**Kick-off: round-bottom culture tube, 12 x 75 mm**

Hospital and teaching laboratories want a plain, open, single-use tube for growing, mixing, spinning and viewing small liquid samples. We will supply 20 million a year, in bags of 1,000.

**Fits**
- Length 75 ± 1 mm, for existing sample carousels.
- It must drop by its own weight into rack holes of 12.7 to 13 mm, 50 mm deep. The rack keeps it upright.
- In the centrifuge it rests in hemispherical cups 11.4 to 13 mm across. The openings above them are at least 12.7 mm.
- Customers already have two-position caps. The plug is 10.45 mm across and needs 0.1 to 0.2 mm of interference on diameter, from 0.5 to 3 mm below the rim. For venting, the cap's ribs spring over 12.5 mm at most. They hold behind an edge 12.1 to 12.3 mm across, 3 to 3.6 mm below the rim, with no more than 12.05 mm beneath it.

**Use**
- Holds 5 mL to the brim, and weighs no more than 3 g empty, to keep freight down.
- Spins at 1,200 x g with 5 mL of watery sample.
- Contents are judged by eye through the wall.
- Works from -20 to 56 °C. The outside is wiped with 70% ethanol or dilute bleach. It is thrown away after one use, so it need not survive an autoclave.
- Whatever touches the sample must be fit for clinical work.

**Making and cost**
We are a moulder of laboratory plastics. We can spare one machine for 3,000 hours a year, and have nobody to trim or join pieces afterwards. Aim for an ex-works cost of 1.5 US cents a tube, packed.

# The design

## What the cap, rack and centrifuge settle

The cap fixes the mouth. A 10.45 mm plug with 0.1 to 0.2 mm of interference needs a bore of 10.25 to 10.35 mm, so I take 10.3 mm at the rim. The body below the cap's edge may be 12.05 mm at most, so I take 12.0 mm. The nominal wall follows: (12.0 - 10.3) / 2 = 0.85 mm.

The spin is the heaviest load. I design for 1,500 x g, a quarter above the brief.

- **Load on the cup:** 5 g of water and 2.4 g of tube give 0.0074 kg x 1,500 x 9.81 = 109 N, taken as 110 N.
- **Pressure at the floor:** 5 mL stands about 66 mm deep, so 1,000 x 14,715 x 0.066 = 0.97 MPa, taken as 1.0 MPa.

The full tube's own weight in the hand is only 0.07 N.

## One clear piece, or something else

| Choice | Taken | Weighed against it | Why the other loses |
|---|---|---|---|
| Material | Clear polystyrene | Borosilicate glass | In this shape, 2.25 cm³ x 2.23 g/cm³ = 5.0 g, against a limit of 3 g |
| | | Polycarbonate | Clear and tougher, but a dearer resin; the spin does not need its strength |
| | | Polypropylene | Cheap and better with solvents, but hazy |
| Where the melt enters | Centre of the dome | One side of the rim | Melt pushes the long core sideways and meets in a weld line; the gate mark lands where the cap works |
| Edge for the cap's ribs | Raised collar | Groove in the barrel | The groove is an undercut; a split cavity would draw lines down the clear wall |
| Gate mark | Sunk in a dimple | Flush on a plain dome | Any stub left standing would carry the spin load on a brittle point |

Polystyrene has a strength of about 40 MPa, and the cost aim favours it over polycarbonate. Medical-grade virgin resin, with no mould release or coating, suits the sample.

## A barrel that must leave the mould and still hold 5 mL

The outside narrows from 12.0 mm under the collar to 11.37 mm just above the dome, a draft of 0.27° a side. The bore narrows from 10.3 to 9.6 mm, at 0.29°. The barrel wall therefore stays between 0.87 and 0.88 mm.

A more usual draft of 0.5° would ease release. It would also bring the dome down to about 10.8 mm, loose even in the smallest cup, and take about 0.3 mL from the volume. I keep the small draft and ask for a mirror polish along the direction of draw.

The brim volume is about 5.4 mL in the tapered bore plus 0.23 mL in the round floor, so 5.6 mL.

Pressure stress is greatest low down. With floor pressure on the thinnest wall there, hoop stress is 1.0 x 4.8 / 0.85 = 5.6 MPa.

## A dome that sits on a ring, not on its gate

The outer dome has a radius of 5.65 mm. At its pole is a dimple 0.2 mm deep, bounded by a rounded foot of 1 mm radius on a 3.6 mm circle. The foot bears in the cup. The gate stub, 0.9 mm across and 0.1 mm high, stays inside the dimple. It clears an 11.4 mm cup by 0.44 mm and a 13 mm cup by 0.39 mm, which leaves room for a stub cut a little long.

The dimple takes material from the place where the melt enters. With concentric inner and outer spheres, only 0.29 mm would remain over the gate. Two changes restore it:

- The inner sphere is raised 0.3 mm, which gives 1.13 mm of wall where the foot runs into the dome.
- A low crown in the floor brings the wall over the gate to 0.85 mm. It stands 0.11 mm above the ring around it, and a 1.5 mm blend leaves no sharp corner.

The thinnest place is 0.78 mm, beside the gate. As a flat disc, freely supported at a radius of 2.2 mm, it would see about 1.24 x 1.0 x (2.2 / 0.78)² = 9.9 MPa. That is a quarter of the strength.

## A mouth for a plug, ribs and a stripper

The collar is 3.3 mm high including the rim. It is 12.2 mm across at its square lower step and widens at 0.5° to 12.25 mm under the bead. The step stands 0.1 mm proud a side, so the ribs have an edge to catch.

The bead round the rim is 12.4 mm across and 0.5 mm high. The mould parts on its widest line, which keeps the parting line away from the sealing bore. A 0.5 mm radius opens the mouth to 11.3 mm and guides the plug in. Between it and the bead is a flat ring 0.3 mm wide, which stops the cap.

From 0.5 to 3 mm below the rim the bore measures 10.30 to 10.27 mm. Plug interference is therefore 0.15 to 0.18 mm.

## Twenty million from one machine

| Piece | Count | Material | Process | What it asks of the shape |
|---|---|---|---|---|
| Tube | 1 | Medical-grade polystyrene, clear | Injection moulding, hot runner, 32 cavities | Even wall, draft inside and out, every outside step below the parting line growing toward the mouth, central gate, a rim to push on |

At an estimated 12 s a cycle, 16 cavities need 20,000,000 / 16 x 12 / 3,600 = 4,170 hours, which is too many. Twenty-four need 2,780 hours, which leaves little for stoppages. Thirty-two need 2,080 hours.

Melt runs about 78 mm from gate to rim, or 92 times the 0.85 mm wall, which polystyrene can fill. Air leaves at the rim. The tube shrinks on to its core, leaves the cavity with it, and is pushed off by a ring bearing on the rim, clear of the sealing land.

The cavity's bottom is a separate insert. Its joint shows as a 0.03 mm step, 6 mm above the foot. The sleeve above is the larger, so the step does not catch on release.

## From machine to bag

There are no bought parts, and nothing to join.

1. Mould the tube and strip it from the core.
2. Check samples for clarity, specks, bore and wall on opposite sides.
3. Count 1,000 into a bag.

## Check against the brief

| Target | Verdict |
|---|---|
| Length 75 ± 1 mm | Met: 75 mm |
| Drops into 12.7 to 13 mm holes | Met: 12.4 mm at the widest, 0.3 mm clear in the smallest hole |
| Cups of 11.4 to 13 mm | Met: rests on the foot in both, stub at least 0.39 mm clear; the 12.4 mm bead passes the 12.7 mm openings above |
| Plug interference 0.1 to 0.2 mm | Met at nominal sizes: 0.15 to 0.18 mm. Only 0.02 mm is spare at the tight end, so the bore must be held closely; the seal is to be tested |
| Edge for the vented cap | Met: 12.2 mm across (12.1 to 12.3), 3.3 mm down (3 to 3.6), 12.0 mm beneath (12.05 at most); bead 12.4 mm (12.5 at most) |
| 5 mL to the brim | Met: 5.6 mL |
| 3 g at most | Met: 2.4 g |
| 1,200 x g with 5 mL | Worked stresses under 10 MPa at 1,500 x g; to be tested |
| Contents visible | Clear resin and polished wall; to be tested |
| -20 to 56 °C | Met by the resin: -40 to 90 °C for short spells, 65 °C under lasting load |
| Ethanol and bleach wipes | Resin suits brief wiping; to be tested |
| Fit for clinical samples | Medical-grade resin, no coating; to be tested |
| 20 million a year in 3,000 hours | 2,080 hours if the 12 s cycle holds; to be tested |
| No trimming or joining | Met: one piece, gate stub left in its dimple |
| 1.5 cents packed | Not shown: resin, machine time, mould share, checking and packing must be priced and summed before release. Served by the cheap resin, 2.4 g mass, single piece and 32 cavities |

I accept these weak spots:

- The long core can shift and leave one side thin, so it needs taper locks and regular wall checks.
- The tube must not be spun on a flat floor, only in a round cup.
- A very small pellet gathers round the floor's crown instead of at the centre.
- The insert's joint leaves a faint ring in the clear wall.
- Acetone and aromatic or chlorinated solvents craze or dissolve the tube.

design.py (build123d, millimetres) builds the pieces and their assembly, and ends with product, the parts list, where each made piece names the folder of its shop programs. Its other words: order: each copy with the way it comes from, and how far; stands: false if it is held, hung or bolted down; yearly: how many are made in a year; spec: the ratings, loads, sizes and flows of such a product.

FILE: design.py
"""Round-bottom culture tube, 12 x 75 mm, 5 mL: one moulding in clear polystyrene."""

from math import asin, cos, degrees, radians

from build123d import *


LENGTH = 75
WALL = 0.85
FLOOR_WALL = 1.15  # the dome thickens toward the gate, where it carries the load of a spin
BARREL_D = 12
DOME_D = 11.3  # seats in a round-bottom 12x75 rotor adapter
COLLAR_D, COLLAR_H = 12.2, 3.3  # the ribs of a two-position 12 mm cap catch under it
DRAFT = 0.5  # on the collar and the band under the seam
BEAD_D, BEAD_R = 12.4, 0.25
MOUTH_R = 0.5  # leads the plug of a 12 mm cap into the bore
SEAM_Z, SEAM_STEP = 6, 0.03  # ring left by the cavity's bottom insert
FOOT_D, FOOT_R = 3.6, 1  # the dimple's rounded edge, which bears in the adapter's cup
DIMPLE_H, DIMPLE_SLOPE = 0.2, 10  # keeps the gate's stub clear
GATE_D, STUB_H = 0.9, 0.1
BUMP_R, BUMP_BLEND = 3, 1.5  # the low crown in the floor, a full wall over the gate

BORE_D = BARREL_D - 2 * WALL
DOME_R = DOME_D / 2
SEAT = degrees(asin(FOOT_D / 2 / (DOME_R - FOOT_R)))  # from the pole to where the foot runs into the dome
DOME_Z = FOOT_R + (DOME_R - FOOT_R) * cos(radians(SEAT))  # the dome's centre: the foot lies on z = 0
FLOOR_R = DOME_R - WALL
FLOOR_Z = DOME_Z + FLOOR_WALL - WALL  # the floor's centre
COLLAR_Z = LENGTH - COLLAR_H
BEAD_Z = LENGTH - BEAD_R
STUB_Z = DIMPLE_H - STUB_H
ON_BASE = (Align.CENTER, Align.CENTER, Align.MIN)


def make_tube():
    with BuildPart() as tube:
        # Dimple, foot, dome, seam ring, barrel and collar; the collar runs up into the bead
        with BuildSketch(Plane.XZ):
            with BuildLine():
                foot = CenterArc((FOOT_D / 2, FOOT_R), FOOT_R, -90 - DIMPLE_SLOPE, DIMPLE_SLOPE + SEAT)
                flank = PolarLine(foot @ 0, DIMPLE_H - (foot @ 0).Y, 180 - DIMPLE_SLOPE, length_mode=LengthMode.VERTICAL)
                dome = RadiusArc(foot @ 1, (DOME_R, DOME_Z), -DOME_R)
                band = PolarLine(dome @ 1, SEAM_Z - DOME_Z, 90 - DRAFT, length_mode=LengthMode.VERTICAL)
                barrel = Polyline(band @ 1, band @ 1 + (SEAM_STEP, 0), (BARREL_D / 2, COLLAR_Z), (COLLAR_D / 2, COLLAR_Z))
                collar = PolarLine(barrel @ 1, BEAD_Z - COLLAR_Z, 90 - DRAFT, length_mode=LengthMode.VERTICAL)
                Polyline(collar @ 1, (0, BEAD_Z), (0, DIMPLE_H), flank @ 1)
            make_face()
        revolve(axis=Axis.Z)

        # Flat rim with its bead
        with BuildSketch(Plane.XZ):
            with Locations((0, BEAD_Z)):
                SlotOverall(BEAD_D, 2 * BEAD_R)
            split(bisect_by=Plane.YZ)
        revolve(axis=Axis.Z)

        # Bore, with its round floor and the bump
        with BuildSketch(Plane.XZ) as bore:
            with BuildLine():
                Polyline((0, FLOOR_Z - FLOOR_R), (0, LENGTH), (BORE_D / 2, LENGTH), (FLOOR_R, FLOOR_Z))
                RadiusArc((FLOOR_R, FLOOR_Z), (0, FLOOR_Z - FLOOR_R), FLOOR_R)
            make_face()
            with Locations((0, DIMPLE_H + WALL - BUMP_R)):
                Circle(BUMP_R, mode=Mode.SUBTRACT)
            fillet(bore.vertices().sort_by(Axis.Y)[0], BUMP_BLEND)
        revolve(axis=Axis.Z, mode=Mode.SUBTRACT)
        fillet(tube.faces().sort_by(Axis.Z)[-1].inner_wires().edges(), MOUTH_R)

        # The gate's stub
        with Locations((0, 0, STUB_Z)):
            Cylinder(GATE_D / 2, STUB_H, align=ON_BASE)
    return tube.part


if __name__ == "__main__":
    tube = make_tube()
    assembly = Compound(children=[
        Location((0, 0, 0)) * tube,  # Tube-1
    ])

GRAMS = 2.4
EMPTY_N, FULL_N = 0.023, 0.072  # weight, empty and with 5 mL of water
RACK_DEPTH = 50
CAP_VENTS, CAP_SEALS = 11, 14  # a cap's travel from first touch to its two positions
PINCH = [BARREL_D / 2, 0, LENGTH - 18]  # on the barrel, above the rack and below a cap's skirt


def act(name, mate, by, curve, source):
    """What a hand does with the tube; the curve is travel in mm against force in N."""
    return {"act": name, "mate": mate, "from": curve[0][0], "to": curve[-1][0],
            "grip": "Tube-1", "at": PINCH, "by": by, "curve": curve, "source": source}


product = {
    "name": "Round-bottom culture tube 12 x 75 mm",
    "yearly": 20_000_000,
    "pieces": {"Tube": {"folder": "tube", "material": "PS medical", "finish": "clear"}},
    "order": [{"put": ["Tube-1"]}],
    "stands": False,  # it is held in the hand or in a rack
    "spec": {
        "size": [BEAD_D, BEAD_D, LENGTH],
        "grams": GRAMS,
        "mates": [["Tube-1", "12x75"]],
        "wetted": ["Tube-1"],
        "meets": ["water", "ethanol", "bleach"],
        "range_c": [-40, 90],  # for short spells; 65 C under lasting load, and no autoclave
        "rcf": 1500,  # in a round-bottom adapter
        "loads": [  # with 5 mL of water at 1,500 x g
            {"in": "Tube-1", "bar": 10},  # at the floor only, falling to nothing at the liquid's surface
            {"on": "Tube-1", "newtons": 110, "way": [0, 0, 1], "at": [FOOT_D / 2, 0, 0]},  # the cup bears all round the foot
        ],
        # Rack and cap are other ware. In the cap's acts one hand holds the tube at "at" and the other moves the cap
        "acts": [
            act("lift", "bench", ["weight"], [[0, EMPTY_N], [60, EMPTY_N]], "worked"),
            act("tube into hole", "12x75 hole", ["weight"], [[0, -EMPTY_N], [RACK_DEPTH, -EMPTY_N]], "worked"),
            act("cap on to vent", "two-position cap", ["ribs of the cap on the collar"],
                [[0, 0], [1, 4], [CAP_VENTS - 3, 3], [CAP_VENTS - 1, 0], [CAP_VENTS, 0]], "estimated"),
            act("push cap", "two-position cap", ["plug of the cap in the bore"],
                [[CAP_VENTS, 0], [CAP_VENTS + 0.5, 20], [CAP_VENTS + 1, 12], [CAP_SEALS - 0.2, 15], [CAP_SEALS, 30]], "estimated"),
            act("tube from hole", "12x75 hole", ["weight"], [[0, FULL_N], [RACK_DEPTH, FULL_N]], "worked"),
            act("pull cap off", "two-position cap", ["plug of the cap in the bore", "ribs of the cap on the collar"],
                [[CAP_SEALS, 0], [CAP_SEALS - 0.2, 18], [CAP_VENTS + 0.5, 10], [CAP_VENTS, 0], [CAP_VENTS - 1, 0], [CAP_VENTS - 2, 5], [1, 3], [0, 0]], "estimated"),
        ],
    },
}
